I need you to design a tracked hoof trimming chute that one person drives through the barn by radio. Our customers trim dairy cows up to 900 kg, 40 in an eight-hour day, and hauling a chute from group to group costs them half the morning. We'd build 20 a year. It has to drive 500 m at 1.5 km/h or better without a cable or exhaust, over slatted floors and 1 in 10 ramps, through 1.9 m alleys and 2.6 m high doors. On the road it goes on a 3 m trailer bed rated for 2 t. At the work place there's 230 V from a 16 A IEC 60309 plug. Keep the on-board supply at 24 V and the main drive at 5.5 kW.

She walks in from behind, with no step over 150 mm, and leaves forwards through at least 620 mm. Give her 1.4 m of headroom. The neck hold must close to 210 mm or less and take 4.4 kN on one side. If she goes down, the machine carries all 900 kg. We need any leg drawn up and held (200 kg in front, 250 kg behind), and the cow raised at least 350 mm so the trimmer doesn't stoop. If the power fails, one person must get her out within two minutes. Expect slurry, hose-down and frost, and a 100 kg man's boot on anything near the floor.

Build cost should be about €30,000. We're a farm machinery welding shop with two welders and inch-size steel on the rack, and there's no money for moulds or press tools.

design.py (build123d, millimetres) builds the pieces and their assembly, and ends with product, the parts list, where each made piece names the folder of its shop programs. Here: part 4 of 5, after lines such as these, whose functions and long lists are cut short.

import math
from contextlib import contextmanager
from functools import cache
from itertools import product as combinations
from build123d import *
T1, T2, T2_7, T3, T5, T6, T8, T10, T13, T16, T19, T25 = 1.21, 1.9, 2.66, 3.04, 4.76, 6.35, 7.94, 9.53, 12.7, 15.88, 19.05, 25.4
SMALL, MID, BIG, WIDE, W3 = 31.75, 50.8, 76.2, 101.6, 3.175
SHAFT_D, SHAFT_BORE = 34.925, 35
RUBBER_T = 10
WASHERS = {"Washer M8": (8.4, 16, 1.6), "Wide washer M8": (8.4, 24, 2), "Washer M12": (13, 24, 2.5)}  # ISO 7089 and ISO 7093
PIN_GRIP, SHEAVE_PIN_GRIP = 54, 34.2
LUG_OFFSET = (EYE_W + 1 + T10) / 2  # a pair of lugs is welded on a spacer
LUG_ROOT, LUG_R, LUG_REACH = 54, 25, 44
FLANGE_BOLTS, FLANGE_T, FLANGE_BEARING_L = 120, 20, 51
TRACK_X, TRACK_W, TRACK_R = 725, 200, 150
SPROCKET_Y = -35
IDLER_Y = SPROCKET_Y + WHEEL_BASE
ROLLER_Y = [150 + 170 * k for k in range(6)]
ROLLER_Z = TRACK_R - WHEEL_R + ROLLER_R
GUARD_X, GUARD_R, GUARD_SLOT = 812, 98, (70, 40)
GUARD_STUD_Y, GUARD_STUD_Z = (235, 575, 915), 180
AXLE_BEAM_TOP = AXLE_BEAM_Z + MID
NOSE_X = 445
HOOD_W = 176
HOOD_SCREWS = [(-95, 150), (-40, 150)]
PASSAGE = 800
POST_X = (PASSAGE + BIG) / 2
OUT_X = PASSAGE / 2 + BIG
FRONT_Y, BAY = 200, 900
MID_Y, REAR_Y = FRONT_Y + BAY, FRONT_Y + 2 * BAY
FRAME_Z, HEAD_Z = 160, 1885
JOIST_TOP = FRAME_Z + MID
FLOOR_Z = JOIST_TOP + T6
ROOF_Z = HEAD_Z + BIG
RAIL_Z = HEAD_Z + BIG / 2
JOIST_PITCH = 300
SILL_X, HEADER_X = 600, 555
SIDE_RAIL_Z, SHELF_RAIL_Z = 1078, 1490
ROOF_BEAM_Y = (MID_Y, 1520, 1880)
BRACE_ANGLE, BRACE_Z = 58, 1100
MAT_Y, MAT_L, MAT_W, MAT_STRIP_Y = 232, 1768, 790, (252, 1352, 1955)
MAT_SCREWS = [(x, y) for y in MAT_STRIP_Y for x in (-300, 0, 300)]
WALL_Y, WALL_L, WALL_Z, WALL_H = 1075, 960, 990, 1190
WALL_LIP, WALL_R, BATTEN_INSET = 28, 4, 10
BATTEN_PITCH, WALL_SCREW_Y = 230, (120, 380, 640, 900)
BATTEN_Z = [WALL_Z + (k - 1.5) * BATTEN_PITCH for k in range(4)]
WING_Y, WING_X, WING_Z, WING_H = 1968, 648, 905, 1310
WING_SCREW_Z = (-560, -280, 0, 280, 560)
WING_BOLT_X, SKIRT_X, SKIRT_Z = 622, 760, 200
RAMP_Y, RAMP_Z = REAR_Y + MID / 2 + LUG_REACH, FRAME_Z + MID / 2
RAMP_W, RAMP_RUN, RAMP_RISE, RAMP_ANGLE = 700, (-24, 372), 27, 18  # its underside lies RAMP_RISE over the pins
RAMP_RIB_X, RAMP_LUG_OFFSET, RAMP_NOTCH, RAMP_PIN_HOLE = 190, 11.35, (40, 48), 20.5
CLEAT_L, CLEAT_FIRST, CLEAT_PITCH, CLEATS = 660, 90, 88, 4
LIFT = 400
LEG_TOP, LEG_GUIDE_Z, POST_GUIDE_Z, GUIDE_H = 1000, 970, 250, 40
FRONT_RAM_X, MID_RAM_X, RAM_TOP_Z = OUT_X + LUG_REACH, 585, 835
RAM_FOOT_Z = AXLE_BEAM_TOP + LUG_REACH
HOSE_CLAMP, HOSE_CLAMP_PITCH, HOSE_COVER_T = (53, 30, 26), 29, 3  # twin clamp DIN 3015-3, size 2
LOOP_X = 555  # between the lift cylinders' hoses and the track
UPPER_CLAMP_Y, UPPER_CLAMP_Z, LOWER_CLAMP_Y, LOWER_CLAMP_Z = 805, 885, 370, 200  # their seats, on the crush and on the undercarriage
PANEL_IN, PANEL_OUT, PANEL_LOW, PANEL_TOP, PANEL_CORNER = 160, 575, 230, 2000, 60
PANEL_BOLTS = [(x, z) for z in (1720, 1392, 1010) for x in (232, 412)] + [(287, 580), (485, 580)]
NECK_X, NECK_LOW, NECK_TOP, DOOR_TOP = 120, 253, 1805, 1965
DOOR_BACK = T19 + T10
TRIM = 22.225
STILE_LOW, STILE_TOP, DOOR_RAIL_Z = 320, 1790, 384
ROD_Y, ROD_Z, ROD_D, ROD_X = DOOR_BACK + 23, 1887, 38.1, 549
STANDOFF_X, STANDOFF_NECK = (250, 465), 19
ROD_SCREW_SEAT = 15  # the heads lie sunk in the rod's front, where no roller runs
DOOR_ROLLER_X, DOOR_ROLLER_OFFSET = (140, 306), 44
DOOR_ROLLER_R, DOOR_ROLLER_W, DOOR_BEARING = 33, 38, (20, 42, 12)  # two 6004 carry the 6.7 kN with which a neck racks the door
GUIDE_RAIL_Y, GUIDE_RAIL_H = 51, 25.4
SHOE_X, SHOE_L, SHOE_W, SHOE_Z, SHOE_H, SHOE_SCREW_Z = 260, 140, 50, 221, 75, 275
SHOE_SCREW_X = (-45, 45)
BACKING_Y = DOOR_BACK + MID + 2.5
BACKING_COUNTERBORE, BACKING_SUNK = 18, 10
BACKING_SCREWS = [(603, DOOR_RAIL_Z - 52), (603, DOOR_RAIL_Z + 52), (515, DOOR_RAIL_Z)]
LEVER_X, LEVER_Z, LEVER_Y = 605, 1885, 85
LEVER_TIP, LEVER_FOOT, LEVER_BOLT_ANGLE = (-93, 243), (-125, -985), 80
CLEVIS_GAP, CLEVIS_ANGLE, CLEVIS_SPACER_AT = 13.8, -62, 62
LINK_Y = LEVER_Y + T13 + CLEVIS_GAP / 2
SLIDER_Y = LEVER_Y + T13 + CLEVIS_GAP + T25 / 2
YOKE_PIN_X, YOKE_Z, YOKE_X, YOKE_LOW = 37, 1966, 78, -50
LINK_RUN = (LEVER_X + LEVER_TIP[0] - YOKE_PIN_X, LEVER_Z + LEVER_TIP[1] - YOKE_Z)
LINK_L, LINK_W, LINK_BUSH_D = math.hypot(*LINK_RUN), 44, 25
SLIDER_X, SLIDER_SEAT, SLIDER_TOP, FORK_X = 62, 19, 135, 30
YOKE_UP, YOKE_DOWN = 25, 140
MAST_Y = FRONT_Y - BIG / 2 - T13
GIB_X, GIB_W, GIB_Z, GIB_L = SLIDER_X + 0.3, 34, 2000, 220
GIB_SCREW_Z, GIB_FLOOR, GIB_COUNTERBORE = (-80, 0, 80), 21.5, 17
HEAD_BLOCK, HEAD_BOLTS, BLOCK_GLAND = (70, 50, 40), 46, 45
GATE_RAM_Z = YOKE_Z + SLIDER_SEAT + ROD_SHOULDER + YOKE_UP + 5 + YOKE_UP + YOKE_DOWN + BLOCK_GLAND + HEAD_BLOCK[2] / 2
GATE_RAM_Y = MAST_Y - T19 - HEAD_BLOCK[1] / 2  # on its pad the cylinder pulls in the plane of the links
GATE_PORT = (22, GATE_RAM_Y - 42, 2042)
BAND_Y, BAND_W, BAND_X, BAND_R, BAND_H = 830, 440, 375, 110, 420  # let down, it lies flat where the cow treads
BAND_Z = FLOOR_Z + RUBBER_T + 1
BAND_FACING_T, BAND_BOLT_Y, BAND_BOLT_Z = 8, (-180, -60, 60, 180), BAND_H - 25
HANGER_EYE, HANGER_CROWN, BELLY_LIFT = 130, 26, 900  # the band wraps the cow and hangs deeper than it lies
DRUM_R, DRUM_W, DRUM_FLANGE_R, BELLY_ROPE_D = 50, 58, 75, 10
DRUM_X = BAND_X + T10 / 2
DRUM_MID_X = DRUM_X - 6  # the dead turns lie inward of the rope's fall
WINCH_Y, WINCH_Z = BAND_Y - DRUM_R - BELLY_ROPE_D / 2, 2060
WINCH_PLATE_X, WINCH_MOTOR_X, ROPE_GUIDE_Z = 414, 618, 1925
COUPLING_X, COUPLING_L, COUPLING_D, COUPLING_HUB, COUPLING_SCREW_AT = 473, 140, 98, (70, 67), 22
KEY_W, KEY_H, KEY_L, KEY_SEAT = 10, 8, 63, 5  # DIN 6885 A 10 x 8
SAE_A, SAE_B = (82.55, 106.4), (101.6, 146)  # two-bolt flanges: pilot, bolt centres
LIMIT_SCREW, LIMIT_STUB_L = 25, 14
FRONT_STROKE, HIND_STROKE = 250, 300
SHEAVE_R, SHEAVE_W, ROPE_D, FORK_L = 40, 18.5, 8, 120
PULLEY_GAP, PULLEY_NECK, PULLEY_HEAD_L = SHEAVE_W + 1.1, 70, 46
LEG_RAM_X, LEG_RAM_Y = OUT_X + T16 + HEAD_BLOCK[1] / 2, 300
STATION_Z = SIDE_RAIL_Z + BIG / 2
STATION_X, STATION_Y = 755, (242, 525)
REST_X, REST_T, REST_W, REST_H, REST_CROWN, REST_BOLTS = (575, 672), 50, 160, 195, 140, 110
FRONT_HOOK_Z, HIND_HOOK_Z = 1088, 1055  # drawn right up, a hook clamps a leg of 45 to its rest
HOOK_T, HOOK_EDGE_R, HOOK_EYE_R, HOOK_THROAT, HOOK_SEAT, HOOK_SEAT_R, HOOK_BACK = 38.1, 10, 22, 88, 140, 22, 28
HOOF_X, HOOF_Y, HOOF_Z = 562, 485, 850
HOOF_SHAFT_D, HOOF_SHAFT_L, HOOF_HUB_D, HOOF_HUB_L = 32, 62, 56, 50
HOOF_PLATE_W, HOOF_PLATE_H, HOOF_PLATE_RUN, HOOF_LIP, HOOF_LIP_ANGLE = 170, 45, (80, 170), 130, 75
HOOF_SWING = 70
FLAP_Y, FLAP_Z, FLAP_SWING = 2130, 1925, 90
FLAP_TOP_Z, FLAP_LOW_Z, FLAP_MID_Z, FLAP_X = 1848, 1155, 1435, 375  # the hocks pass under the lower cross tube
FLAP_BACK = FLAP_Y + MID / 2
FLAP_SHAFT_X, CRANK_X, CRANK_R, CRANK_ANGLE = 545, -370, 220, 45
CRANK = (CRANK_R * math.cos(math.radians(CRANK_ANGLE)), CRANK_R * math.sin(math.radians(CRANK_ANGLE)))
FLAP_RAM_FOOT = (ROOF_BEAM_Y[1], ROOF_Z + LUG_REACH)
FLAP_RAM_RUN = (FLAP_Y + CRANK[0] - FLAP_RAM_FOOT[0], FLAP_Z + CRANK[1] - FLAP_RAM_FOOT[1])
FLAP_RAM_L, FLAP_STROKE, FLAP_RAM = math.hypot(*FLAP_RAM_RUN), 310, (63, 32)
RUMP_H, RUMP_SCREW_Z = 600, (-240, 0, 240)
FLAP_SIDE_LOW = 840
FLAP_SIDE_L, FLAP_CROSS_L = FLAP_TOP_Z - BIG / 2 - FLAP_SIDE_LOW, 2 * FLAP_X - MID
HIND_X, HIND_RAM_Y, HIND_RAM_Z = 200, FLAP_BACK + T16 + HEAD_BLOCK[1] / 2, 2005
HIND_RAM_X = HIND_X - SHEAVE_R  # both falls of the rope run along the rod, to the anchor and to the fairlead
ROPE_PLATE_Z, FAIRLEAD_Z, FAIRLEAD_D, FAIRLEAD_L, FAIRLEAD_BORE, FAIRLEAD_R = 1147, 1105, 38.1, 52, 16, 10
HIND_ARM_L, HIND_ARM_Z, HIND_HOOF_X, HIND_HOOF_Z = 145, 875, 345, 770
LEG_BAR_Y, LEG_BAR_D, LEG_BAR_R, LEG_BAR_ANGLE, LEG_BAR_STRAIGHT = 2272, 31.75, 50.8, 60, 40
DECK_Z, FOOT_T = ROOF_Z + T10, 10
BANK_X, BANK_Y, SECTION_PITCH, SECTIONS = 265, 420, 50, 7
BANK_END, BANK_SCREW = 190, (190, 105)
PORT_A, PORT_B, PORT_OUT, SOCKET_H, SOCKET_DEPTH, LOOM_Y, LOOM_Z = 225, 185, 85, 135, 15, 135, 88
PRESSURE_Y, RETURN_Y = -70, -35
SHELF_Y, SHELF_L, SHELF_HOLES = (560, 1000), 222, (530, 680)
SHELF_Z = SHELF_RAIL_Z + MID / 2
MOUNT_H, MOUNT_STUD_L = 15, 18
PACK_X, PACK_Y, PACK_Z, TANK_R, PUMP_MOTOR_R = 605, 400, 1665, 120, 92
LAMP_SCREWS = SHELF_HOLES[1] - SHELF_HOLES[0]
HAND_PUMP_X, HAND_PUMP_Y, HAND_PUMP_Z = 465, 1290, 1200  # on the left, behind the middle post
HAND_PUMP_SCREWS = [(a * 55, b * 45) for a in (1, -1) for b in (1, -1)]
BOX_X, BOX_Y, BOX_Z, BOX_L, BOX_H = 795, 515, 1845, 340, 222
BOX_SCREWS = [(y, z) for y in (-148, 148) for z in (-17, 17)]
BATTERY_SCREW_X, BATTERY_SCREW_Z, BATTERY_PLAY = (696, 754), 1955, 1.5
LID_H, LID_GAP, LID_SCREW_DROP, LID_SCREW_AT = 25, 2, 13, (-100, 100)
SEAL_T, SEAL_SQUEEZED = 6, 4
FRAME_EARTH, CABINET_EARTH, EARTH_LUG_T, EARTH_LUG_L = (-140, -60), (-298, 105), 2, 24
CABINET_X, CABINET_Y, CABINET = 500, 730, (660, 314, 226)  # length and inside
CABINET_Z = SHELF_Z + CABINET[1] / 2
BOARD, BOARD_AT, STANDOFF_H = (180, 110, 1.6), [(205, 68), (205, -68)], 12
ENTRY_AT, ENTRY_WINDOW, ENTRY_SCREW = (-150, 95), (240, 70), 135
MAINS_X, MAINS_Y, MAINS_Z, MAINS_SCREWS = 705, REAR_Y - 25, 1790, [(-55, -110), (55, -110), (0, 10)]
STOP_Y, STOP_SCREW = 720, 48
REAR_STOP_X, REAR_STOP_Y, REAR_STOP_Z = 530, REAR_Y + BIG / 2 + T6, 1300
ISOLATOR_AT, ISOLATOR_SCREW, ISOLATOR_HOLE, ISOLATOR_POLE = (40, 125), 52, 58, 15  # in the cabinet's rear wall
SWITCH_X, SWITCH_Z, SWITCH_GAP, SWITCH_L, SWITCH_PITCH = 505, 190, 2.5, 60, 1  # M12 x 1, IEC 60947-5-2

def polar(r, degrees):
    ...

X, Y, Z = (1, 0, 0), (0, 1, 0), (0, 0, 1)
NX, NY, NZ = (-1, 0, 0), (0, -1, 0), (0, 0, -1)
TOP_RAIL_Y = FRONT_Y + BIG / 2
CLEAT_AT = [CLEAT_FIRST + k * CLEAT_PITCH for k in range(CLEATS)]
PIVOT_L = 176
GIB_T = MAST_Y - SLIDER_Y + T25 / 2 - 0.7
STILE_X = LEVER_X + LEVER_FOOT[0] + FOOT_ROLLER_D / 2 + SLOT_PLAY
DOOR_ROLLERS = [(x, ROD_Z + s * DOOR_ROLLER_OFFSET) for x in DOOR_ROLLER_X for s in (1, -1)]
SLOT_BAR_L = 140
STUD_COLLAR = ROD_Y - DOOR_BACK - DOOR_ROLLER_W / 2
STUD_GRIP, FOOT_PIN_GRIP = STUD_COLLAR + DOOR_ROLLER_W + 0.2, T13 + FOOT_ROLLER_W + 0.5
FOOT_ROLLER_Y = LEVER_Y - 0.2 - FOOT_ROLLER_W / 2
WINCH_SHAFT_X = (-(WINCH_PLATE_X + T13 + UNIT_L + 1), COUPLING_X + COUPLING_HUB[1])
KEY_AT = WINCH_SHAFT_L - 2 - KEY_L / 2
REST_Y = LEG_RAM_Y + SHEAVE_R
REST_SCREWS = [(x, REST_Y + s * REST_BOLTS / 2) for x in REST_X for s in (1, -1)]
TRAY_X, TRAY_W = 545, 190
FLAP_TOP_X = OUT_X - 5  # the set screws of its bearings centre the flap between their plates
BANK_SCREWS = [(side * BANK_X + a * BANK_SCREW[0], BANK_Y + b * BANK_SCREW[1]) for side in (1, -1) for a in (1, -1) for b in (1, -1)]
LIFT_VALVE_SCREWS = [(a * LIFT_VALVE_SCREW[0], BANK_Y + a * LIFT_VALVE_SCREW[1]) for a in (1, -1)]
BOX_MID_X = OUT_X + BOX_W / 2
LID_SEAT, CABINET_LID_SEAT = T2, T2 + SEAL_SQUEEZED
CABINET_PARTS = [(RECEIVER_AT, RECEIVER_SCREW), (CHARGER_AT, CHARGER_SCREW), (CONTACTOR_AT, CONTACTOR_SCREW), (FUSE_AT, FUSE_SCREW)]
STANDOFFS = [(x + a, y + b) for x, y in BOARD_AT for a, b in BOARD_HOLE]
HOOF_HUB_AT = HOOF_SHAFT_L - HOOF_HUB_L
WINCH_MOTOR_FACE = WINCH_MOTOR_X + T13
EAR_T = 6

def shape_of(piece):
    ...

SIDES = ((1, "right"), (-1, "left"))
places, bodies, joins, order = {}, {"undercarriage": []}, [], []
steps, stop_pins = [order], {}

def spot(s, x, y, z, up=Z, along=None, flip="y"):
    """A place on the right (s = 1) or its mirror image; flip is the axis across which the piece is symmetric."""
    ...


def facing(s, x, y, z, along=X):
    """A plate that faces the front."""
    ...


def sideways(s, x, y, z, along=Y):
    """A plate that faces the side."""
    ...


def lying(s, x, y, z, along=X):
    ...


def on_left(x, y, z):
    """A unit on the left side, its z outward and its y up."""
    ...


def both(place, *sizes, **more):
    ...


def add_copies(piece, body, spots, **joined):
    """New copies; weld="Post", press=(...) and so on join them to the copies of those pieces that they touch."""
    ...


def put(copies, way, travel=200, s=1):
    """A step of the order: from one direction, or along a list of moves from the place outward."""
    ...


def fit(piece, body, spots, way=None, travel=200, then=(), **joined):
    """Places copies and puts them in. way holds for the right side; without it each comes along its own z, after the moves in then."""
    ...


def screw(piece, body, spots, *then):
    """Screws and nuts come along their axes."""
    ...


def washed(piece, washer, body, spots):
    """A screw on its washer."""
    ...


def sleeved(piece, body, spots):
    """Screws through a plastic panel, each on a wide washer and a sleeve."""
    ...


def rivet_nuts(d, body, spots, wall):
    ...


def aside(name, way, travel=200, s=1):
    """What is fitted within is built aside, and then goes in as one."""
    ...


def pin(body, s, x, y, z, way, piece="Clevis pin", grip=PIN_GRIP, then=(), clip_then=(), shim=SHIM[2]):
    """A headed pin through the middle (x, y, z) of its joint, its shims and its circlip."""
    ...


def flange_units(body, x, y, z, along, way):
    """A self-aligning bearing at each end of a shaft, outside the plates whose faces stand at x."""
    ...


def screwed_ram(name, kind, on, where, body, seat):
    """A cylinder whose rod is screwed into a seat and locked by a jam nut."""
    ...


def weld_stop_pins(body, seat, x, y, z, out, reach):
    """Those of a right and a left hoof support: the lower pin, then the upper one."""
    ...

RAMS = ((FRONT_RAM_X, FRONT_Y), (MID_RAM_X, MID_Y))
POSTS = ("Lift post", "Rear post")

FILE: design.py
def weld_crush_frame():
    body, floor_z, rail_x = "crush", FRAME_Z + MID / 2, OUT_X - MID / 2
    fit("Lift post", body, [spot(s, POST_X, y, FRAME_Z) for s, _ in SIDES for y in (FRONT_Y, MID_Y)], Z)
    fit("Rear post", body, both(spot, POST_X, REAR_Y, FRAME_Z), Z)
    fit("Floor rail", body, [spot(s, POST_X, y + BIG / 2, floor_z, Y, NX, "x") for s, _ in SIDES for y in (FRONT_Y, MID_Y)], X, weld=POSTS)
    fit("Floor joist", body, [spot(1, -PASSAGE / 2, y, floor_z, X) for y in range(FRONT_Y, REAR_Y + 1, JOIST_PITCH)], Z, weld=(*POSTS, "Floor rail"))
    fit("Sill", body, spot(1, -SILL_X, FRONT_Y - (BIG + WIDE) / 2, floor_z, X), NY, weld="Lift post")
    fit("Floor plate", body, lying(1, 0, 0, JOIST_TOP + T6 / 2), Z, 1800, weld=("Floor joist", "Sill"))
    fit("Guide rail", body, spot(1, 12 - SILL_X, GUIDE_RAIL_Y, FLOOR_Z + GUIDE_RAIL_H / 2, X), Z, weld="Floor plate")
    fit("Short lug", body, [sideways(s, RAMP_RIB_X + end * RAMP_LUG_OFFSET, RAMP_Y, RAMP_Z) for s, _ in SIDES for end in (1, -1)], Y, weld="Floor joist")
    fit("Side rail", body, [spot(s, rail_x, TOP_RAIL_Y, z, Y) for s, _ in SIDES for z in (SIDE_RAIL_Z, SHELF_RAIL_Z)], X, weld="Lift post")
    dy, dz = polar(1, -BRACE_ANGLE)
    fit("Brace", body, both(spot, rail_x, MID_Y + BAY / 2, BRACE_Z, (0, dy, dz), (0, dz, -dy)), X, weld=POSTS)
    fit("Batten", body, [spot(s, (PASSAGE - SMALL) / 2, WALL_Y + BATTEN_INSET, z, Y, NX) for s, _ in SIDES for z in BATTEN_Z], NX, weld=POSTS)
    fit("Header", body, spot(1, -HEADER_X, FRONT_Y, RAIL_Z, X), Z, weld="Lift post")
    fit("Top rail", body, both(spot, POST_X, TOP_RAIL_Y, RAIL_Z, Y), Z, weld=(*POSTS, "Header"))
    fit("Roof beam", body, [spot(1, -PASSAGE / 2, y, RAIL_Z, X, face) for y, face in zip(ROOF_BEAM_Y, (Z, NY, NY))], Z, weld="Top rail")
    fit("Valve deck", body, lying(1, 0, BANK_Y, ROOF_Z + T10 / 2), Z, weld="Top rail")
    for end, way in ((-1, NY), (1, Y)):
        fit("Pivot plate", body, both(facing, LEVER_X, FRONT_Y + end * (BIG + T13) / 2, LEVER_Z), way, weld="Header")
        fit("Short lug", body, both(facing, FRONT_RAM_X, FRONT_Y + end * LUG_OFFSET, RAM_TOP_Z), X, weld="Lift post")
        fit("Long lug", body, both(facing, MID_RAM_X, MID_Y + end * LUG_OFFSET, RAM_TOP_Z), X, weld="Lift post")
        fit("Short lug", body, sideways(1, CRANK_X + end * LUG_OFFSET, *FLAP_RAM_FOOT, Z), Z, weld="Roof beam")
    fit("Ram pad", body, both(sideways, OUT_X + T16 / 2, LEG_RAM_Y, RAIL_Z), X, weld="Top rail")
    fit("Lever pivot", body, both(spot, LEVER_X, LEVER_Y - 0.5 + PIVOT_L, LEVER_Z, NY), NY, weld="Pivot plate")
    fit("Mast", body, facing(1, 0, MAST_Y + T13 / 2, GIB_Z), NY, weld="Header")
    fit("Mast pad", body, facing(1, 0, MAST_Y - T19 / 2, GATE_RAM_Z), NY, weld="Mast")
    fit("Rod standoff", body, [sideways(s, x, ROD_Y, ROD_Z) for s, _ in SIDES for x in STANDOFF_X], NY, weld="Header")
    fit("Backing arm", body, both(sideways, OUT_X + T10 / 2, BACKING_Y + T19 + T10, 432), X, weld="Lift post")
    fit("Backing plate", body, both(facing, BACKING_SCREWS[0][0], BACKING_Y + T19 + T10 / 2, BACKING_SCREWS[0][1]), NY, weld="Backing arm")
    fit("Station plate", body, both(lying, LEG_RAM_X, REST_Y, STATION_Z + T10 / 2), X, weld="Side rail")
    fit("Station gusset", body, both(facing, HOOF_X, HOOF_Y + T13 / 2, HOOF_Z), X, 300, weld=("Side rail", "Station plate"))
    weld_stop_pins(body, "Station gusset", HOOF_X, HOOF_Y, HOOF_Z, NY, X)
    fit("Hose bracket", body, both(facing, LOOP_X, UPPER_CLAMP_Y - T10 / 2, UPPER_CLAMP_Z), X, weld="Side rail")
    fit("Shelf arm", body, [spot(s, OUT_X, y, SHELF_RAIL_Z, X) for s, _ in SIDES for y in SHELF_Y], X, weld="Side rail")
    fit("Winch plate", body, both(sideways, WINCH_PLATE_X + T13 / 2, WINCH_Y, WINCH_Z), Z, weld="Top rail")
    fit("Rope guide", body, both(lying, DRUM_X, BAND_Y, ROPE_GUIDE_Z), NX, weld="Top rail")
    fit("Winch arm", body, spot(1, OUT_X, WINCH_Y, RAIL_Z, X), X, weld="Top rail")
    fit("Winch motor plate", body, sideways(1, WINCH_MOTOR_X + T13 / 2, WINCH_Y, WINCH_Z), X, weld="Winch arm")
    fit("Flap bearing plate", body, both(sideways, OUT_X + T13 / 2, FLAP_Y, FLAP_Z), X, weld=("Top rail", "Rear post"))
    fit("Mains bracket", body, facing(1, MAINS_X, MAINS_Y + T6 / 2, MAINS_Z), X, weld="Rear post")
    fit("Stop bracket", body, both(facing, REAR_STOP_X, REAR_STOP_Y - T6 / 2, REAR_STOP_Z), Y, weld="Rear post")
    fit("Pump bracket", body, sideways(-1, HAND_PUMP_X - T10 / 2, HAND_PUMP_Y, HAND_PUMP_Z), X, weld="Lift post")
    fit("Switch tab", body, lying(-1, SWITCH_X, MID_Y, SWITCH_Z), Z, weld="Lift post")


def build_lift_and_tracks():
    with aside("crush frame", Z, 1000):
        weld_crush_frame()
        fit("Lift switch", "crush", spot(-1, SWITCH_X, MID_Y, AXLE_BEAM_TOP + SWITCH_GAP), Z, 70)
        fit("Switch nut", "crush", [spot(-1, SWITCH_X, MID_Y, SWITCH_Z + end * T6 / 2, (0, 0, end), Y) for end in (1, -1)], travel=40)
    screw("Button screw M8x10", "crush", [spot(s, POST_X, y + end * BIG / 2, POST_GUIDE_Z, (0, end, 0)) for s, _ in SIDES for y in (FRONT_Y, MID_Y) for end in (1, -1)])
    for s, side in SIDES:
        for (x, y), kind, face in zip(RAMS, ("Slave", "Master"), (X, NX)):
            ram = add_copies(f"{kind} lift barrel", "crush", spot(s, x, y, RAM_TOP_Z, Z, face, "x")) + add_copies(f"{kind} lift rod", "undercarriage", spot(s, x, y, RAM_FOOT_Z))
            put(ram, [(58, 0, 0), (0, 0, 90), (300, 0, 0)], s=s)
            pin("crush", s, x, y, RAM_TOP_Z, Y, then=[(300, 0, 0)])
            pin("undercarriage", s, x, y, RAM_FOOT_Z, Y, then=[(0, 0, 45), (55, 0, 0), (0, 0, 45), (300, 0, 0)])
        steps[-1].append({"put": add_copies("Rubber track", "undercarriage", sideways(s, TRACK_X, SPROCKET_Y, TRACK_R)), "in_place": "wound"})
        fit("Track guard", "undercarriage", sideways(s, GUARD_X + T3 / 2, SPROCKET_Y, TRACK_R), X)
        screw("Button screw M10x20", "undercarriage", [spot(s, GUARD_X + T3, y, GUARD_STUD_Z, X) for y in GUARD_STUD_Y])
        with aside(f"{side} hood", NY):
            fit("Motor hood", "undercarriage", spot(s, NOSE_X + HOOD_W / 2, SPROCKET_Y, TRACK_R, Z, Y), Z)
            fit("Hood side", "undercarriage", sideways(s, NOSE_X - T2_7 / 2, SPROCKET_Y, TRACK_R), NX, weld="Motor hood")
        screw("Button screw M8x12", "undercarriage", [spot(s, NOSE_X - T2_7, y, z, NX) for y, z in HOOD_SCREWS])


def build_passage():
    body = "crush"
    rivet_nuts(8, body, [Pos(x, y, FLOOR_Z) for x, y in MAT_SCREWS], "Floor plate")
    fit("Floor mat", body, lying(1, 0, MAT_Y, FLOOR_Z + RUBBER_T / 2), NY, 2100)
    fit("Mat strip", body, [lying(1, 0, y, FLOOR_Z + RUBBER_T + T3 / 2) for y in MAT_STRIP_Y], Z, 100)
    screw("Button screw M8x30", body, [spot(1, x, y, FLOOR_Z + RUBBER_T + T3) for x, y in MAT_SCREWS])
    eared("Work lamp", spot(1, 0, ROOF_BEAM_Y[2] - BIG / 2, RAIL_Z, NY), LAMP_SCREWS / 2, 8, "Roof beam")
    wall_x = PASSAGE / 2 - SMALL - T2
    heads = [spot(s, wall_x, WALL_Y + y, z, NX) for s, _ in SIDES for y in WALL_SCREW_Y for z in BATTEN_Z]
    rivet_nuts(6, body, [where * Pos(0, 0, -T2) for where in heads], "Batten")
    fit("Side wall", body, both(spot, wall_x, WALL_Y + WALL_L / 2, WALL_Z, X, NZ, "x"), [(-100, 0, 0), (0, 1200, 0)])
    screw("Button screw M6x16", body, heads)


def build_ramp():
    body, (run, rise) = "ramp", polar(1, RAMP_ANGLE)
    slope = spot(1, 0, RAMP_Y, RAMP_Z, (0, rise, run))
    with aside("ramp set", Y):
        fit("Ramp", body, slope * Pos(0, 0, RAMP_RISE + T6 / 2), Z)
        fit("Ramp rib", body, both(sideways, RAMP_RIB_X, RAMP_Y, RAMP_Z), NZ, weld="Ramp")
        fit("Ramp cleat", body, [slope * Pos(-CLEAT_L / 2, y, RAMP_RISE + T6 + T13 / 2) * Rot(0, 90, 0) for y in CLEAT_AT], Z, weld="Ramp")
    for s, _ in SIDES:
        fit("Shim pack", "crush", [spot(s, RAMP_RIB_X + end * (T10 / 2 + 0.2), RAMP_Y, RAMP_Z, (end, 0, 0)) for end in (1, -1)], NZ, 60)
        pin("crush", s, RAMP_RIB_X, RAMP_Y, RAMP_Z, X, "Sheave pin", SHEAVE_PIN_GRIP)


def build_belly_support():
    with aside("winch", Z):
        shaft = spot(1, WINCH_SHAFT_X[0], WINCH_Y, WINCH_Z, X, Z)
        fit("Winch shaft", "winch", shaft, Z)
        fit("Winch drum", "winch", both(spot, DRUM_MID_X, WINCH_Y, WINCH_Z, X, Z), X, 250, weld="Winch shaft")
    flange_units("winch", WINCH_PLATE_X + T13, WINCH_Y, WINCH_Z, Y, [(130, 0, 0), (0, 0, 150)])
    fit("Shaft key", "winch", [spot(1, WINCH_SHAFT_X[0] + KEY_AT, WINCH_Y, WINCH_Z + end * (SHAFT_D / 2 - KEY_SEAT), (0, 0, end)) for end in (1, -1)], travel=30)
    fit("Gear coupling", "winch", spot(1, COUPLING_X, WINCH_Y, WINCH_Z, X, Z), X)
    motor = spot(1, WINCH_MOTOR_FACE, WINCH_Y, WINCH_Z, NX, Y)
    put(add_copies("Winch motor case", "crush", motor) + add_copies("Winch motor shaft", "winch", spot(1, WINCH_MOTOR_FACE, WINCH_Y, WINCH_Z, NX, Z)), X)
    screw("Cap screw M12x30", "crush", [spot(1, WINCH_MOTOR_FACE + 14, WINCH_Y, WINCH_Z + end * SAE_B[1] / 2, X) for end in (1, -1)])
    screw("Set screw M8x12", "winch", spot(1, COUPLING_X + COUPLING_SCREW_AT, WINCH_Y, WINCH_Z + SHAFT_D / 2 + KEY_H - KEY_SEAT + 12))
    switch, ears = on_left(OUT_X, WINCH_Y, WINCH_Z), [spot(-1, OUT_X, WINCH_Y + end * LIMIT_SCREW, RAIL_Z, X) for end in (1, -1)]
    rivet_nuts(8, "crush", ears, "Top rail")
    put(add_copies("Limit switch case", "crush", switch) + add_copies("Limit switch spindle", "winch", switch), NX, 100)
    screw("Button screw M8x25", "crush", [ear * Pos(0, 0, EAR_T) for ear in ears])

    body, bolt_z, clamp_x = "belly band", BAND_Z + BAND_BOLT_Z, BAND_X - T1 - T5
    with aside("belly set", [(0, 0, 60), (0, -1300, 0)]):
        fit("Belly band", body, spot(1, 0, BAND_Y, BAND_Z), Z)
        fit("Band facing", body, spot(1, 0, BAND_Y, BAND_Z), Y, 500, glue="Belly band")
        fit("Band hanger", body, both(sideways, DRUM_X, BAND_Y, bolt_z + HANGER_EYE - 8), X)
        fit("Band clamp", body, both(sideways, clamp_x + T5 / 2, BAND_Y, bolt_z), NX)
        screw("Button screw M8x16", body, [spot(s, clamp_x, BAND_Y + y, bolt_z, NX) for s, _ in SIDES for y in BAND_BOLT_Y])


def leg_lift(name, kind, on, s, x, y, z, stroke, out, hook_z):
    """A cylinder that draws a rope over the sheave in its fork; the hook hangs on the rope."""
    sheave_z, rod = z - HEAD_BLOCK[2] / 2 - stroke - BLOCK_GLAND - FORK_L, f"{name} rod"
    across, upright = (Y, sideways) if out == X else (X, facing)
    beside = lambda way, run: (x + way[0] * run, y + way[1] * run)
    with aside(f"{name} cylinder", out, 300, s):
        fit("Pulley head", rod, spot(s, x, y, sheave_z + PULLEY_NECK, Z, across), Z)
        fit("Pulley cheek", rod, [upright(s, *beside(out, end * (PULLEY_GAP + T6) / 2), sheave_z) for end in (1, -1)], NZ, weld="Pulley head")
        cylinder = screwed_ram(f"{name} cylinder", f"{kind} leg", on, spot(s, x, y, z, Z, across), rod, spot(s, x, y, sheave_z + PULLEY_NECK + T25))
        fit("Sheave", f"{name} sheave", spot(s, x, y, sheave_z, out), NZ, 120)
        pin(rod, s, x, y, sheave_z, out, "Sheave pin", SHEAVE_PIN_GRIP)
    face = Vector(x, y, z) + Vector(out) * HEAD_BLOCK[1] / 2
    screw("Cap screw M12x65", on, [spot(s, *(face + Vector(across) * end * HEAD_BOLTS / 2), out) for end in (1, -1)])
    hook = upright(s, *beside(across, SHEAVE_R), hook_z) * Rot(0, 0 if out == X else 180, 0)
    fit("Leg hook", f"{name} hook", hook, [(0, 0, -330), (400, 0, 0)] if out == X else [(0, 0, -400), (0, 300, 0)])
    lifts.append((name, on, Vector(s * x, y, sheave_z), Vector(s * across[0], across[1]), hook_z, stroke, *cylinder))


def hoof_support(name, on, s, x, y, z, out, reach, swung=0):
    """A plate that an orbital motor swings under the hoof; y is the motor's flange face."""
    motor, back = spot(s, x, y, z, out, reach), tuple(-v for v in out)
    swing = Pos(s * x, y, z) * Rot(0, s * reach[0] * swung, 0) * Pos(-s * x, -y, -z)
    case, shaft = add_copies("Hoof motor case", on, motor), add_copies("Hoof motor shaft", name, swing * motor)
    put(case + shaft, [tuple((HOOF_SHAFT_L + 2) * v for v in back), (0, 0, -150) if on == "flap" else (150, 0, 0)], s=s)
    screw("Cap screw M12x30", on, [motor * Pos(0, end * SAE_A[1] / 2, -14) * Rot(180, 0, 0) for end in (1, -1)])
    arm_y = y + out[1] * (HOOF_HUB_AT + HOOF_HUB_L / 2)
    with aside(f"{name} set", out, 60):
        fit("Hoof hub", name, swing * motor * Pos(0, 0, HOOF_HUB_AT), Z)
        arm = fit("Hoof arm", name, swing * spot(s, x, arm_y, z, NY if reach == X else Y, reach, "z"), out, weld="Hoof hub")
        fit("Hoof plate", name, swing * spot(s, x, arm_y + out[1] * (T13 + HOOF_PLATE_W) / 2, z, Z, reach), out, weld="Hoof arm")
    fit("End washer", name, motor * Pos(0, 0, HOOF_SHAFT_L + T5 / 2), out, 30)
    screw("Cap screw M8x20", name, motor * Pos(0, 0, HOOF_SHAFT_L + T5))
    supports.append((name, on, s * x, y, z, s * reach[0], swung, case[0], shaft[0]))
    stops.extend({"joint": name, "at": angle - swung, "between": [arm[0], stop]} for angle, stop in zip((0, HOOF_SWING), stop_pins[on, s]))


lifts, supports = [], []


def build_front_stations():
    for s, side in SIDES:
        leg_lift(f"{side} front", "Front", "crush", s, LEG_RAM_X, LEG_RAM_Y, RAIL_Z, FRONT_STROKE, X, FRONT_HOOK_Z)
        hoof_support(f"{side} front support", "crush", s, HOOF_X, HOOF_Y + T13, HOOF_Z, NY, X, swung=0 if s > 0 else HOOF_SWING)
        fit("Leg rest", "crush", [sideways(s, x, REST_Y, STATION_Z) for x in REST_X[:1]], X)
        fit("Leg rest", "crush", [sideways(s, x, REST_Y, STATION_Z) for x in REST_X[1:]], X)
        fit("Tool tray", "crush", spot(s, (STATION_X + TRAY_X) / 2, REST_Y, STATION_Z + T10), Z, 100)
        screw("Button screw M10x35", "crush", [spot(s, x, y, STATION_Z + T10 + T2) for x, y in REST_SCREWS])


def build_rear_flap():
    body, bar_end = "flap", FLAP_BACK + HIND_ARM_L
    with aside("rear flap", Y, 400):
        fit("Flap top", body, spot(1, -FLAP_TOP_X, FLAP_Y, FLAP_TOP_Z, X), Z)
        fit("Flap side", body, both(spot, FLAP_X, FLAP_Y, FLAP_SIDE_LOW, Z, NY), NZ, weld="Flap top")
        fit("Flap bottom", body, spot(1, -FLAP_CROSS_L / 2, FLAP_Y, FLAP_LOW_Z, X), Y, weld="Flap side")
        fit("Flap rib", body, spot(1, -FLAP_CROSS_L / 2, FLAP_Y - (MID - SMALL) / 2, FLAP_MID_Z, X), NY, weld="Flap side")
        for end in (1, -1):
            fit("Flap crank", body, sideways(1, CRANK_X + end * LUG_OFFSET, FLAP_Y, FLAP_Z), Z, weld="Flap top")
        fit("Flap lug", body, both(sideways, FLAP_TOP_X - T13 / 2, FLAP_Y, FLAP_Z), Z, weld="Flap top")
        fit("Flap shaft", body, spot(1, -FLAP_SHAFT_X, FLAP_Y, FLAP_Z, X), X, 1150, weld=("Flap crank", "Flap lug"))
        fit("Hind ram post", body, both(facing, HIND_RAM_X, FLAP_BACK + T16 / 2, HIND_RAM_Z), Y, weld="Flap top")
        fit("Rope plate", body, both(lying, HIND_RAM_X - SHEAVE_R, HIND_RAM_Y, ROPE_PLATE_Z), Y, weld="Flap bottom")
        fit("Fairlead", body, both(spot, HIND_X, HIND_RAM_Y, FAIRLEAD_Z), Z, 80, weld="Rope plate")
        fit("Hind arm", body, both(spot, FLAP_X, FLAP_BACK, HIND_ARM_Z, Y, NX, "x"), Y, weld="Flap side")
        fit("Leg bar", body, spot(1, 0, LEG_BAR_Y, HIND_ARM_Z), Y, weld="Hind arm")
        fit("Hind motor plate", body, both(facing, HIND_HOOF_X, bar_end + T13 / 2, HIND_HOOF_Z), Y, weld="Hind arm")
        weld_stop_pins(body, "Hind motor plate", HIND_HOOF_X, bar_end + T13, HIND_HOOF_Z, Y, NX)
        pad_y = FLAP_Y - MID / 2 - T19
        heads = [spot(s, FLAP_X, pad_y, FLAP_MID_Z + z, NY) for s, _ in SIDES for z in RUMP_SCREW_Z]
        rivet_nuts(8, body, [where * Pos(0, 0, -T19) for where in heads], "Flap side")
        fit("Rump pad", body, facing(1, 0, pad_y + T19 / 2, FLAP_MID_Z), NY)
        sleeved("Button screw M8x40", body, heads)
    flange_units(body, OUT_X + T13, FLAP_Y, FLAP_Z, Z, X)
    back = (0, -FLAP_RAM_RUN[0] / FLAP_RAM_L, -FLAP_RAM_RUN[1] / FLAP_RAM_L)
    up, crank = (0, back[2], -back[1]), (FLAP_Y + CRANK[0], FLAP_Z + CRANK[1])
    put(add_copies("Flap cylinder barrel", "flap barrel", spot(1, CRANK_X, *FLAP_RAM_FOOT, back, up)) + add_copies("Flap cylinder rod", "flap rod", spot(1, CRANK_X, *crank, back, up)), Z)
    pin("crush", 1, CRANK_X, *FLAP_RAM_FOOT, X)
    pin(body, 1, CRANK_X, *crank, X)
    for s, side in SIDES:
        hoof_support(f"{side} hind support", body, s, HIND_HOOF_X, bar_end, HIND_HOOF_Z, Y, NX)
        leg_lift(f"{side} hind", "Hind", body, s, HIND_RAM_X, HIND_RAM_Y, HIND_RAM_Z, HIND_STROKE, Y, HIND_HOOK_Z)


TIP = (LEVER_X + LEVER_TIP[0], LEVER_Z + LEVER_TIP[1])
FOOT = (LEVER_X + LEVER_FOOT[0], LEVER_Z + LEVER_FOOT[1])


def build_gate_drive():
    gib_x, gib_y = GIB_X + GIB_W / 2, MAST_Y - GIB_T / 2
    fit("Yoke gib", "crush", both(spot, gib_x, gib_y, GIB_Z, NY), Z, 300)
    washed("Cap screw M8x35", "Washer M8", "crush", [spot(s, gib_x, MAST_Y - GIB_FLOOR, GIB_Z + z, NY) for s, _ in SIDES for z in GIB_SCREW_Z])
    with aside("yoke set", NY):
        fit("Yoke slider", "yoke", facing(1, 0, SLIDER_Y, YOKE_Z), Z)
        fit("Clevis spacer", "yoke", both(lying, 40, LINK_Y, YOKE_Z + YOKE_LOW + 10), NY, weld="Yoke slider")
        fit("Yoke plate", "yoke", facing(1, 0, LEVER_Y + T13 / 2, YOKE_Z), NY, weld="Clevis spacer")
        seat = spot(1, 0, GATE_RAM_Y, YOKE_Z + SLIDER_SEAT)
        fit("Rod seat", "yoke", seat, Z, weld=("Yoke slider", "Yoke plate"))
        screwed_ram("gate cylinder", "Gate cylinder", "crush", spot(1, 0, GATE_RAM_Y, GATE_RAM_Z), "yoke", seat)
    screw("Cap screw M12x65", "crush", both(spot, HEAD_BOLTS / 2, GATE_RAM_Y - HEAD_BLOCK[1] / 2, GATE_RAM_Z, NY))
    for s, side in SIDES:
        lever, link, back = f"{side} lever", f"{side} link", LEVER_Y + T13
        (ax, az), (bx, bz) = polar(1, CLEVIS_ANGLE), polar(1, LEVER_BOLT_ANGLE)
        with aside(f"{side} lever set", [(0, -70, 0), (250, 0, 0)], s=s):
            fit("Gate lever", lever, facing(s, LEVER_X, LEVER_Y + T13 / 2, LEVER_Z), Z)
            fit("Clevis cheek", lever, facing(s, TIP[0], LEVER_Y - T13 / 2, TIP[1], (ax, 0, az)), NY, weld="Gate lever")
            fit("Clevis spacer", lever, spot(s, TIP[0] + ax * CLEVIS_SPACER_AT, LINK_Y, TIP[1] + az * CLEVIS_SPACER_AT, (ax, 0, az), (az, 0, -ax)), Y, weld="Gate lever")
            fit("Clevis cheek", lever, facing(s, TIP[0], back + CLEVIS_GAP + T13 / 2, TIP[1], (ax, 0, az)), Y, weld="Clevis spacer")
            fit("Flange bearing", lever, spot(s, LEVER_X, back, LEVER_Z, Y, (-bx, 0, -bz), "x"), Y)
            bolts = [(LEVER_X + end * bx * FLANGE_BOLTS / 2, LEVER_Z + end * bz * FLANGE_BOLTS / 2) for end in (1, -1)]
            screw("Hex bolt M12x50", lever, [spot(s, x, LEVER_Y, z, NY) for x, z in bolts])
            screw("Lock nut M12", lever, [spot(s, x, back + FLANGE_T, z, Y) for x, z in bolts])
            fit("Foot roller", f"{side} foot roller", spot(s, FOOT[0], FOOT_ROLLER_Y, FOOT[1], NY), NY, 60)
            pin(lever, s, FOOT[0], back + 0.2 - FOOT_PIN_GRIP / 2, FOOT[1], Y, "Foot pin", FOOT_PIN_GRIP, shim=0)
        fit("Pivot cap", "crush", spot(s, LEVER_X, LEVER_Y - 0.5 - T10 / 2, LEVER_Z, NY), NY)
        screw("Countersunk screw M10x25", "crush", spot(s, LEVER_X, LEVER_Y - 0.5 - T10, LEVER_Z, NY))
        with aside(f"{side} link set", [(25, 0, 45), (0, 0, 300)], s=s):
            fit("Gate link", link, facing(s, YOKE_PIN_X, LINK_Y, YOKE_Z, (LINK_RUN[0] / LINK_L, 0, LINK_RUN[1] / LINK_L)), Z)
            fit("Link bush", link, [spot(s, x, LINK_Y, z, NY) for x, z in ((YOKE_PIN_X, YOKE_Z), TIP)], NY, press="Gate link")
        pin("yoke", s, YOKE_PIN_X, LEVER_Y + (T13 + CLEVIS_GAP + T25) / 2, YOKE_Z, NY, clip_then=[(0, 0, -200)])
        pin(lever, s, TIP[0], LINK_Y - T13 / 2, TIP[1], NY)
        fit("Backing pad", "crush", spot(s, BACKING_SCREWS[0][0], BACKING_Y + T19 / 2, DOOR_RAIL_Z, NY), NY)
        washed("Button screw M8x20", "Washer M8", "crush", [spot(s, x, BACKING_Y + BACKING_SUNK, z, NY) for x, z in BACKING_SCREWS])


def door_rollers(side, s, z, way):
    door = f"{side} door"
    for x in DOOR_ROLLER_X:
        name, at = f"{side} door roller {DOOR_ROLLERS.index((x, z)) + 1}", lambda y: spot(s, x, DOOR_BACK + y, z, Y)
        bearing = lambda y, **joined: put(add_copies("Door bearing inner", door, at(y)) + add_copies("Door bearing outer", name, at(y), **joined), Y, 60)
        with aside(f"{name} set", way, 120, s):
            fit("Roller stud", door, spot(s, x, DOOR_BACK, z, NY), Z)
            bearing(STUD_COLLAR)
            fit("Door roller", name, at(STUD_COLLAR + DOOR_ROLLER_W / 2), Y, 60, press="Door bearing outer")
            bearing(STUD_COLLAR + DOOR_ROLLER_W - DOOR_BEARING[2], press="Door roller")
            fit("Circlip", door, at(STUD_GRIP + 0.05), Y, 20, snap="Roller stud")
        screw("Countersunk screw M12x25", door, spot(s, x, T19, z, NY))

def build_doors():
    fit("Door rod", "crush", spot(1, -ROD_X, ROD_Y, ROD_Z, X), NY)
    screw("Countersunk screw M10x50", "crush", [spot(s, x, ROD_Y - ROD_SCREW_SEAT, ROD_Z, NY) for s, _ in SIDES for x in STANDOFF_X])
    for s, side in SIDES:
        door, tube_y = f"{side} door", DOOR_BACK + MID / 2
        upright = lambda x, y: Location(Plane((s * x, y, PANEL_LOW), x_dir=X, z_dir=NY))
        with aside(f"{side} door set", [(0, 0, -9), (0, -300, 0)]):
            fit(f"Door plate {side}", door, upright(NECK_X, T19 + T10 / 2), Z)
            frame = f"Door plate {side}"
            fit("Neck bar", door, spot(s, NECK_X + MID / 2, DOOR_BACK + WIDE / 2, NECK_LOW), Y, weld=frame)
            fit("Door stile", door, spot(s, STILE_X + MID / 2, tube_y, STILE_LOW), Y, weld=frame)
            fit("Door rail", door, spot(s, NECK_X + MID, tube_y, DOOR_RAIL_Z, X, Y, "x"), Y, weld=(frame, "Neck bar", "Door stile"))
            fit("Slot bar", door, spot(s, 2 * FOOT[0] - STILE_X - MID / 2, tube_y, FOOT[1] - SLOT_BAR_L / 2), Y, weld=frame)
            low = PANEL_LOW + 5
            fit("Edge trim", door, spot(s, PANEL_IN - W3 - 0.5, T19 - TRIM, low if s > 0 else DOOR_TOP - 5, Z, X, "z"), NY, weld=frame)
            door_rollers(side, s, ROD_Z - DOOR_ROLLER_OFFSET, Y)
        door_rollers(side, s, ROD_Z + DOOR_ROLLER_OFFSET, Z)
        fit("Door shoe", door, spot(s, SHOE_X, GUIDE_RAIL_Y, SHOE_Z, Z, X, "x"), [(0, 0, 30), (0, 300, 0), (0, 0, 150), (700, 0, 0)])
        washed("Cap screw M8x60", "Washer M8", door, [spot(s, SHOE_X + x, DOOR_BACK + SHOE_W, SHOE_SCREW_Z, Y) for x in SHOE_SCREW_X])
        fit(f"Red panel {side}", door, upright(PANEL_IN, T19 / 2), [(30, 0, 0), (0, -8, 0), (0, 0, 90), (0, -300, 0)])
        sleeved("Button screw M8x30", door, [spot(s, x, 0, z, NY) for x, z in PANEL_BOLTS])


def build_hydraulic_supply():
    body = "crush"
    fit("Valve bank", body, [Pos(s * BANK_X, BANK_Y, DECK_Z) for s, _ in SIDES], Z)
    fit("Lift valve", body, Pos(0, BANK_Y, DECK_Z), Z)
    washed("Cap screw M8x20", "Washer M8", body, [Pos(x, y, DECK_Z + FOOT_T) for x, y in BANK_SCREWS + LIFT_VALVE_SCREWS])
    for s, side in SIDES:
        fit(f"Gate pipe {side}", body, Pos(s * GATE_PORT[0], *GATE_PORT[1:]), [(0, 0, 20), (0, -25, 0), (0, 0, 250)], crimp=("Gate cylinder barrel", "Valve bank"))
    for piece, y in (("Return pipe", RETURN_Y), ("Pressure pipe", PRESSURE_Y)):
        fit(piece, body, Pos(BANK_END - BANK_X, BANK_Y + y, DECK_Z + SOCKET_H), Z, crimp="Valve bank")
        fit("Lift pipe", body, Pos(-BANK_END - BANK_X, BANK_Y - y, DECK_Z + SOCKET_H), Z, crimp=("Valve bank", "Lift valve"))
    rivet_nuts(8, body, both(spot, LAMP_SCREWS / 2, MID_Y, ROOF_Z), "Roof beam")
    fit("Accumulator", body, Pos(0, MID_Y, ROOF_Z), Z)
    screw("Cap screw M8x30", body, both(spot, LAMP_SCREWS / 2, MID_Y, ROOF_Z + 12))
    feet = [(x, y) for x in SHELF_HOLES for y in SHELF_Y]
    rivet_nuts(8, body, [spot(s, x, y, SHELF_Z) for s, _ in SIDES for x, y in feet], "Shelf arm")
    fit("Rubber mount", body, [Pos(x, y, SHELF_Z) for x, y in feet], Z, 30)
    pack = Pos(PACK_X, PACK_Y, PACK_Z)
    put(add_copies("Oil tank", body, pack) + add_copies("Pump motor", body, pack), X, 300)
    for x, y in feet:
        screw("Hex bolt M8x16", body, Pos(x, y, SHELF_Z + MOUNT_H + 6))
    fit("Hand pump", body, HAND_PUMP_AT)
    screw("Cap screw M8x20", body, [HAND_PUMP_AT * Pos(x, y, FOOT_T) for x, y in HAND_PUMP_SCREWS])
    for on, seats in ((body, both(spot, LOOP_X, UPPER_CLAMP_Y, UPPER_CLAMP_Z, Y)), ("undercarriage", both(spot, LOOP_X, LOWER_CLAMP_Y, LOWER_CLAMP_Z))):
        fit("Hose clamp", on, seats, travel=120, then=[(350, 0, 0)])
        fit("Hose clamp cover", on, [seat * Pos(0, 0, HOSE_CLAMP[2]) for seat in seats], travel=120, then=[(350, 0, 0)])
        screw("Button screw M8x40", on, [seat * Pos(0, 0, HOSE_CLAMP[2] + HOSE_COVER_T) for seat in seats])


CABINET_AT = on_left(CABINET_X, CABINET_Y, CABINET_Z)
HAND_PUMP_AT = on_left(HAND_PUMP_X, HAND_PUMP_Y, HAND_PUMP_Z)
ISOLATOR_PLACE = CABINET_AT * Location(Plane((-CABINET[0] / 2, *ISOLATOR_AT), x_dir=Y, z_dir=NX))
ENTRY_PLACE = CABINET_AT * Location(Plane((ENTRY_AT[0], CABINET[1] / 2, ENTRY_AT[1]), x_dir=X, z_dir=Y))


def eared(piece, where, reach, d, wall, travel=100):
    """A unit on two screws, which go into rivet nuts in the wall."""
    ears = [where * Pos(end * reach, 0) for end in (1, -1)]
    rivet_nuts(d, "crush", ears, wall)
    fit(piece, "crush", where, travel=travel)
    screw({6: "Button screw M6x20", 8: "Button screw M8x25"}[d], "crush", [ear * Pos(0, 0, EAR_T) for ear in ears])


def earth(where, fastener):
    """A screw of its own for the protective conductor, on bare metal."""
    fit("Earth lug", "crush", where * Pos(0, 0, EARTH_LUG_T / 2), travel=250)
    screw(fastener, "crush", where * Pos(0, 0, EARTH_LUG_T))


def build_electrics():
    body = "crush"
    with aside("cabinet set", NX, 300):
        fit("Cabinet", body, CABINET_AT, Z)
        fit("Standoff", body, [CABINET_AT * Pos(x, y) for x, y in STANDOFFS], NX, 20, press="Cabinet")
        eared("Cable entry", ENTRY_PLACE, ENTRY_SCREW, 6, "Cabinet")
        eared("Battery isolator", ISOLATOR_PLACE, ISOLATOR_SCREW, 6, "Cabinet")
    screw("Hex bolt M8x20", body, [spot(-1, x, y, SHELF_Z + T2_7) for x in SHELF_HOLES for y in SHELF_Y])
    fit("Valve board", body, [CABINET_AT * Pos(x, y, STANDOFF_H) for x, y in BOARD_AT], travel=250)
    screw("Cap screw M3x6", body, [CABINET_AT * Pos(x, y, STANDOFF_H + BOARD[2]) for x, y in STANDOFFS])
    for piece, (at, reach) in zip(("Radio receiver", "Charger", "Contactor", "Main fuse"), CABINET_PARTS):
        eared(piece, CABINET_AT * Pos(*at, T2_7), reach, 6, "Cabinet", 250)
    rivet_nuts(6, body, CABINET_AT * Pos(*CABINET_EARTH, T2_7), "Cabinet")
    earth(CABINET_AT * Pos(*CABINET_EARTH, T2_7) * Rot(0, 0, -90), "Button screw M6x16")
    ends = [spot(-1, CABINET_X + CABINET[2] - LID_SCREW_DROP, CABINET_Y + end * CABINET[0] / 2, CABINET_Z + z, (0, end, 0)) for z in LID_SCREW_AT for end in (1, -1)]
    fit("Lid rivet nut", body, ends, travel=30, crimp="Cabinet")
    lid_at = CABINET_AT * Pos(0, 0, CABINET[2] + CABINET_LID_SEAT) * Rot(180, 0, 0)
    with aside("cabinet cover", NX):
        fit("Cabinet lid", body, lid_at, Z)
        fit("Cabinet seal", body, lid_at * Pos(0, 0, T2 + SEAL_T / 2), glue="Cabinet lid")
    screw("Button screw M6x16", body, [where * Pos(0, 0, LID_GAP + T2) for where in ends])

    fit("Mains box", body, Pos(MAINS_X, MAINS_Y, MAINS_Z), X, 300)
    screw("Button screw M8x16", body, [spot(1, MAINS_X + x, MAINS_Y + T6, MAINS_Z + z, Y) for x, z in MAINS_SCREWS])
    earth(spot(1, MAINS_X + FRAME_EARTH[0], MAINS_Y + T6, MAINS_Z + FRAME_EARTH[1], Y, NZ), "Button screw M6x10")
    for s, _ in SIDES:
        eared("Work lamp", spot(s, sum(SHELF_HOLES) / 2, SHELF_Y[1], SHELF_Z - MID, NZ), LAMP_SCREWS / 2, 8, "Shelf arm")
        stop = spot(s, OUT_X, STOP_Y, SIDE_RAIL_Z, X)
        rivet_nuts(6, body, [stop * Pos(end * STOP_SCREW, 0) for end in (1, -1)], "Side rail")
        put(add_copies("Stop button box", body, stop) + add_copies("Stop button", body, stop), X, 100, s)
        screw("Button screw M6x20", body, [stop * Pos(end * STOP_SCREW, 0, EAR_T) for end in (1, -1)])
        rear = spot(s, REAR_STOP_X, REAR_STOP_Y, REAR_STOP_Z, Y, Z)
        put(add_copies("Stop button box", body, rear) + add_copies("Stop button", body, rear), Y, 100)
        screw("Button screw M6x12", body, [rear * Pos(end * STOP_SCREW, 0, EAR_T) for end in (1, -1)])


def build_batteries():
    body = "crush"
    inner = [spot(s, OUT_X, BOX_Y + y, RAIL_Z + z, X) for s, _ in SIDES for y, z in BOX_SCREWS]
    outer = [spot(s, BOX_X, BOX_Y + y, BOX_Z + BOX_H - LID_SCREW_DROP, X) for s, _ in SIDES for y in LID_SCREW_AT]
    upright = both(spot, BOX_MID_X, BOX_Y, BOX_Z)
    rivet_nuts(8, body, inner, "Top rail")
    fit("Battery box", body, upright, X, 350)
    screw("Button screw M8x20", body, [where * Pos(0, 0, T3) for where in inner])
    fit("Lid rivet nut", body, outer, travel=30, crimp="Battery box")
    fit("Battery", body, both(spot, BOX_MID_X, BOX_Y - BATTERY_PLAY / 2, BOX_Z), Z, 300)
    screw("Hex bolt M8x16", body, [spot(s, x, BOX_Y - BOX_L / 2, BATTERY_SCREW_Z, NY) for s, _ in SIDES for x in BATTERY_SCREW_X])
    fit("Battery lid", body, both(spot, BOX_MID_X, BOX_Y, BOX_Z + BOX_H + LID_SEAT, NZ), Z)
    screw("Button screw M6x16", body, [where * Pos(0, 0, LID_GAP + T2) for where in outer])


def build_wings():
    body, back = "crush", WING_Y + T5 + RUBBER_T
    faces = [spot(s, OUT_X, REAR_Y, WING_Z + z, X) for s, _ in SIDES for z in WING_SCREW_Z[::2]]
    rivet_nuts(8, body, faces, "Rear post")
    fit("Wing", body, both(spot, OUT_X, WING_Y, WING_Z, Y), X)
    screw("Button screw M8x20", body, [where * Pos(0, 0, T5) for where in faces])
    fit("Wing skirt", body, both(facing, WING_BOLT_X, back - RUBBER_T / 2, WING_Z), X, 300)
    fit("Skirt strip", body, both(facing, WING_BOLT_X, back + T3 / 2, WING_Z), Y)
    fit("Wing bumper", body, both(facing, WING_BOLT_X, back + T19 / 2, WING_Z), Y)
    low, high = ([(s, WING_Z + z) for s, _ in SIDES for z in row] for row in (WING_SCREW_Z[:3], WING_SCREW_Z[3:]))
    screw("Button screw M8x30", body, [spot(s, WING_BOLT_X, WING_Y, z, NY) for s, z in low])
    screw("Button screw M8x50", body, [spot(s, WING_BOLT_X, WING_Y, z, NY) for s, z in high])
    screw("Washer M8", body, [spot(s, WING_BOLT_X, back + T19, z, Y) for s, z in high])
    screw("Lock nut M8", body, [spot(s, WING_BOLT_X, back + T3, z, Y) for s, z in low] + [spot(s, WING_BOLT_X, back + T19 + WASHERS["Washer M8"][2], z, Y) for s, z in high])


def copies(piece):
    return [where * shape_of(piece) for where in places[piece]]


# ======== Joints and drives ========
def gate_pose(yoke):
    """Lever angle in degrees and door travel, for that rise of the yoke."""
    dx, dz, arm = YOKE_PIN_X - LEVER_X, YOKE_Z + yoke - LEVER_Z, math.hypot(*LEVER_TIP)
    apart = math.hypot(dx, dz)
    tip = math.atan2(dz, dx) % math.tau - math.acos((arm ** 2 + apart ** 2 - LINK_L ** 2) / (2 * arm * apart))
    turn = tip - math.atan2(LEVER_TIP[1], LEVER_TIP[0])
    return math.degrees(turn), LEVER_FOOT[0] * (math.cos(turn) - 1) - LEVER_FOOT[1] * math.sin(turn)


def ramp_fold():
    """Degrees until the ramp, past its dead centre, leans on the rounded corner of the last joist."""
    run, rise = LUG_REACH + 2 * W3, MID / 2 - 2 * W3
    return RAMP_ANGLE + 180 - math.degrees(math.asin((RAMP_RISE + T6 + 2 * W3) / math.hypot(run, rise)) + math.atan2(rise, run))


joints, loops, couples, drives, stops, tools = [], [], [], [], [], []


def joint(name, kind, on, moves, at, axis, span=None, **more):
    joints.append({"name": name, "type": kind, "on": on, "moves": moves, "at": list(at), "axis": list(axis), **({"range": list(span)} if span else {}), **more})


def drive(name, fixed, moving, rated, peak, speed):
    # the motors have spring brakes; the brake of a cylinder is its pilot check valve
    drives.append({"joint": name, "by": [fixed, moving], "rated": rated, "peak": peak, "speed": speed, "brake": True})


def build_joints():
    # Each port's flow regulator sets its speed whatever the load, and the rest of the pump's oil takes the bypass. In l/min: a track up to 17, lift 11.8, winch 15.8,
    # flap 11.3 to raise and 7 to close, gate 5.8 to shut and 8.3 to open, a leg 2.6 up and 3.8 down, a hoof support 0.94.
    # Without power the hand pump frees the cow: through shuttle valves it opens the checks and the brake, lowers legs, band and crush, and opens the gate.
    for k, (s, side) in enumerate(SIDES, 1):
        # 470 cm3 a turn at 150 and 180 bar; 215 degrees a second is 1.7 km/h
        joint(f"{side} track", "hinge", "undercarriage", f"{side} sprocket", (s * TRACK_X, SPROCKET_Y, TRACK_R), X)
        drive(f"{side} track", f"Travel motor case-{k}", f"Travel motor drum-{k}", 950, 1150, 215)
        joint(f"{side} idler", "hinge", "undercarriage", f"{side} idler", (s * TRACK_X, IDLER_Y, TRACK_R), X)
        couples.append({"follows": f"{side} idler", "drive": f"{side} track", "between": [f"Idler-{k}", f"Sprocket-{k}"], "belt": f"Rubber track-{k}"})
        for n, y in enumerate(ROLLER_Y, 1):
            joint(f"{side} roller {n}", "hinge", "undercarriage", f"{side} roller {n}", (s * TRACK_X, y, ROLLER_Z), X)
            couples.append({"follows": f"{side} roller {n}", "drive": f"{side} track", "between": [bodies[f"{side} roller {n}"][0], f"Sprocket-{k}"], "belt": f"Rubber track-{k}"})

    # two series pairs behind a flow divider: two pistons of 50 at 100 and 150 bar
    joint("lift", "slide", "undercarriage", "crush", (0, (FRONT_Y + MID_Y) / 2, FRAME_Z), Z, (0, LIFT))
    drive("lift", "Master lift rod-1", "Master lift barrel-1", 39000, 58000, 50)

    # the ring of 40/22 shuts the gate at 70 and 110 bar
    joint("gate", "slide", "crush", "yoke", (0, GATE_RAM_Y, YOKE_Z), NZ, (-YOKE_UP, YOKE_DOWN))
    drive("gate", "Gate cylinder barrel-1", "Gate cylinder rod-1", 6100, 9600, 110)
    (shut_turn, shut), (open_turn, opened) = gate_pose(YOKE_UP), gate_pose(-YOKE_DOWN)
    for s, side in SIDES:
        joint(f"{side} lever", "hinge", "crush", f"{side} lever", (s * LEVER_X, LEVER_Y, LEVER_Z), (0, -s, 0), (shut_turn, open_turn))
        joint(f"{side} link", "hinge", "yoke", f"{side} link", (s * YOKE_PIN_X, LINK_Y, YOKE_Z), (0, -s, 0))
        joint(f"{side} door", "slide", "crush", f"{side} door", (s * NECK_X, ROD_Y, ROD_Z), (s, 0, 0), (shut, opened))
        joint(f"{side} foot roller", "hinge", f"{side} lever", f"{side} foot roller", (s * FOOT[0], FOOT_ROLLER_Y, FOOT[1]), Y)
        loops.append({"between": [f"{side} link", f"{side} lever"], "at": [s * TIP[0], LINK_Y, TIP[1]], "axis": Y})
        loops.append({"between": [f"{side} door", f"{side} foot roller"], "at": [s * FOOT[0], FOOT_ROLLER_Y, FOOT[1]], "axis": Y, "type": "slot", "along": Z})
        for n, (x, z) in enumerate(DOOR_ROLLERS, 1):
            joint(f"{side} door roller {n}", "hinge", f"{side} door", f"{side} door roller {n}", (s * x, ROD_Y, z), Y)

    # 315 cm3 at 140 and 170 bar: 590 N m lifts 1090 kg on the drums; the brake holds 1850 kg, and the cam switch ends the range both ways
    wind = math.radians(DRUM_R + BELLY_ROPE_D / 2)
    joint("winch", "hinge", "crush", "winch", (0, WINCH_Y, WINCH_Z), X, (0, BELLY_LIFT / wind))
    drive("winch", "Winch motor case-1", "Winch motor shaft-1", 590, 720, 300)
    joint("belly", "cord", "crush", "belly band", (DRUM_X, BAND_Y, ROPE_GUIDE_Z), NZ, (-BELLY_LIFT, 0))  # the band hangs on two ropes that wind together
    couples.append({"follows": "belly", "drive": "winch", "ratio": -wind, "drum": "Winch drum-1"})
    tools.append({"on": "Band facing-1", "at": [0, BAND_Y, BAND_Z + T1 + BAND_FACING_T], "payload_kg": 900})

    # the ring of 63/32 raises the flap at 150 and 180 bar, on a lever arm of 140 at the least; its section's relief lets it close with 40 bar only
    # the hind hooks stay drawn up at their fairleads, and rise with the flap out of the cow's way
    joint("flap", "hinge", "crush", "flap", (0, FLAP_Y, FLAP_Z), X, (0, FLAP_SWING))
    joint("flap barrel", "hinge", "crush", "flap barrel", (CRANK_X, *FLAP_RAM_FOOT), X)
    joint("flap rod", "slide", "flap barrel", "flap rod", (CRANK_X, *FLAP_RAM_FOOT), (0, FLAP_RAM_RUN[0] / FLAP_RAM_L, FLAP_RAM_RUN[1] / FLAP_RAM_L), (1 - FLAP_STROKE, 1))
    loops.append({"between": ["flap rod", "flap"], "at": [CRANK_X, FLAP_Y + CRANK[0], FLAP_Z + CRANK[1]], "axis": X})
    drive("flap", "Flap cylinder barrel-1", "Flap cylinder rod-1", 4840, 5810, 30)

    # the ring of 40/22 draws twice the hook's load: 70 bar in front and 115 bar behind; the sections' reliefs, at 80 and 125 bar, limit the grip on a leg
    for name, on, sheave, across, hook_z, stroke, barrel, rod in lifts:
        hind, (x, y, z) = on == "flap", sheave + across * SHEAVE_R
        joint(f"{name} leg", "slide", on, f"{name} rod", sheave, NZ, (0, stroke))
        drive(f"{name} leg", barrel, rod, *((10000, 11000) if hind else (6100, 7000)), 50)
        joint(f"{name} sheave", "hinge", f"{name} rod", f"{name} sheave", sheave, Y if hind else X)
        # the hook travels twice the stroke: behind it is counted from the fairlead, in front from the sheave
        ratio = 2 if hind else 1
        joint(f"{name} hook", "cord", on if hind else f"{name} rod", f"{name} hook", (x, y, FAIRLEAD_Z if hind else z), NZ, (0, ratio * stroke))
        couples.append({"follows": f"{name} hook", "drive": f"{name} leg", "ratio": ratio, "cable": True})
        tools.append({"on": bodies[f"{name} hook"][0], "at": [x, y, hook_z - HOOK_SEAT], "payload_kg": 250 if hind else 200})

    # 125 cm3 at 90 and 120 bar; the brake holds a hind leg's 250 kg out to the plate's edge, 417 N m
    for name, on, x, y, z, reach, swung, case, shaft in supports:
        joint(name, "hinge", on, name, (x, y, z), (0, reach, 0), (-swung, HOOF_SWING - swung))
        drive(name, case, shaft, 150, 200, 45)

    # down, the ramp props the crush's rear end; folded up for travel, it leaves a departure angle of 10 degrees
    joint("ramp", "hinge", "crush", "ramp", (0, RAMP_Y, RAMP_Z), X, (0, ramp_fold()), holds_by="hand")
    last_joist = f"Floor joist-{len(places['Floor joist'])}"
    stops.extend({"joint": "ramp", "at": angle, "between": [piece, last_joist]} for angle, piece in ((0, "Ramp rib-1"), (ramp_fold(), "Ramp-1")))


# ======== Ropes, hoses and cables ========
cables = []
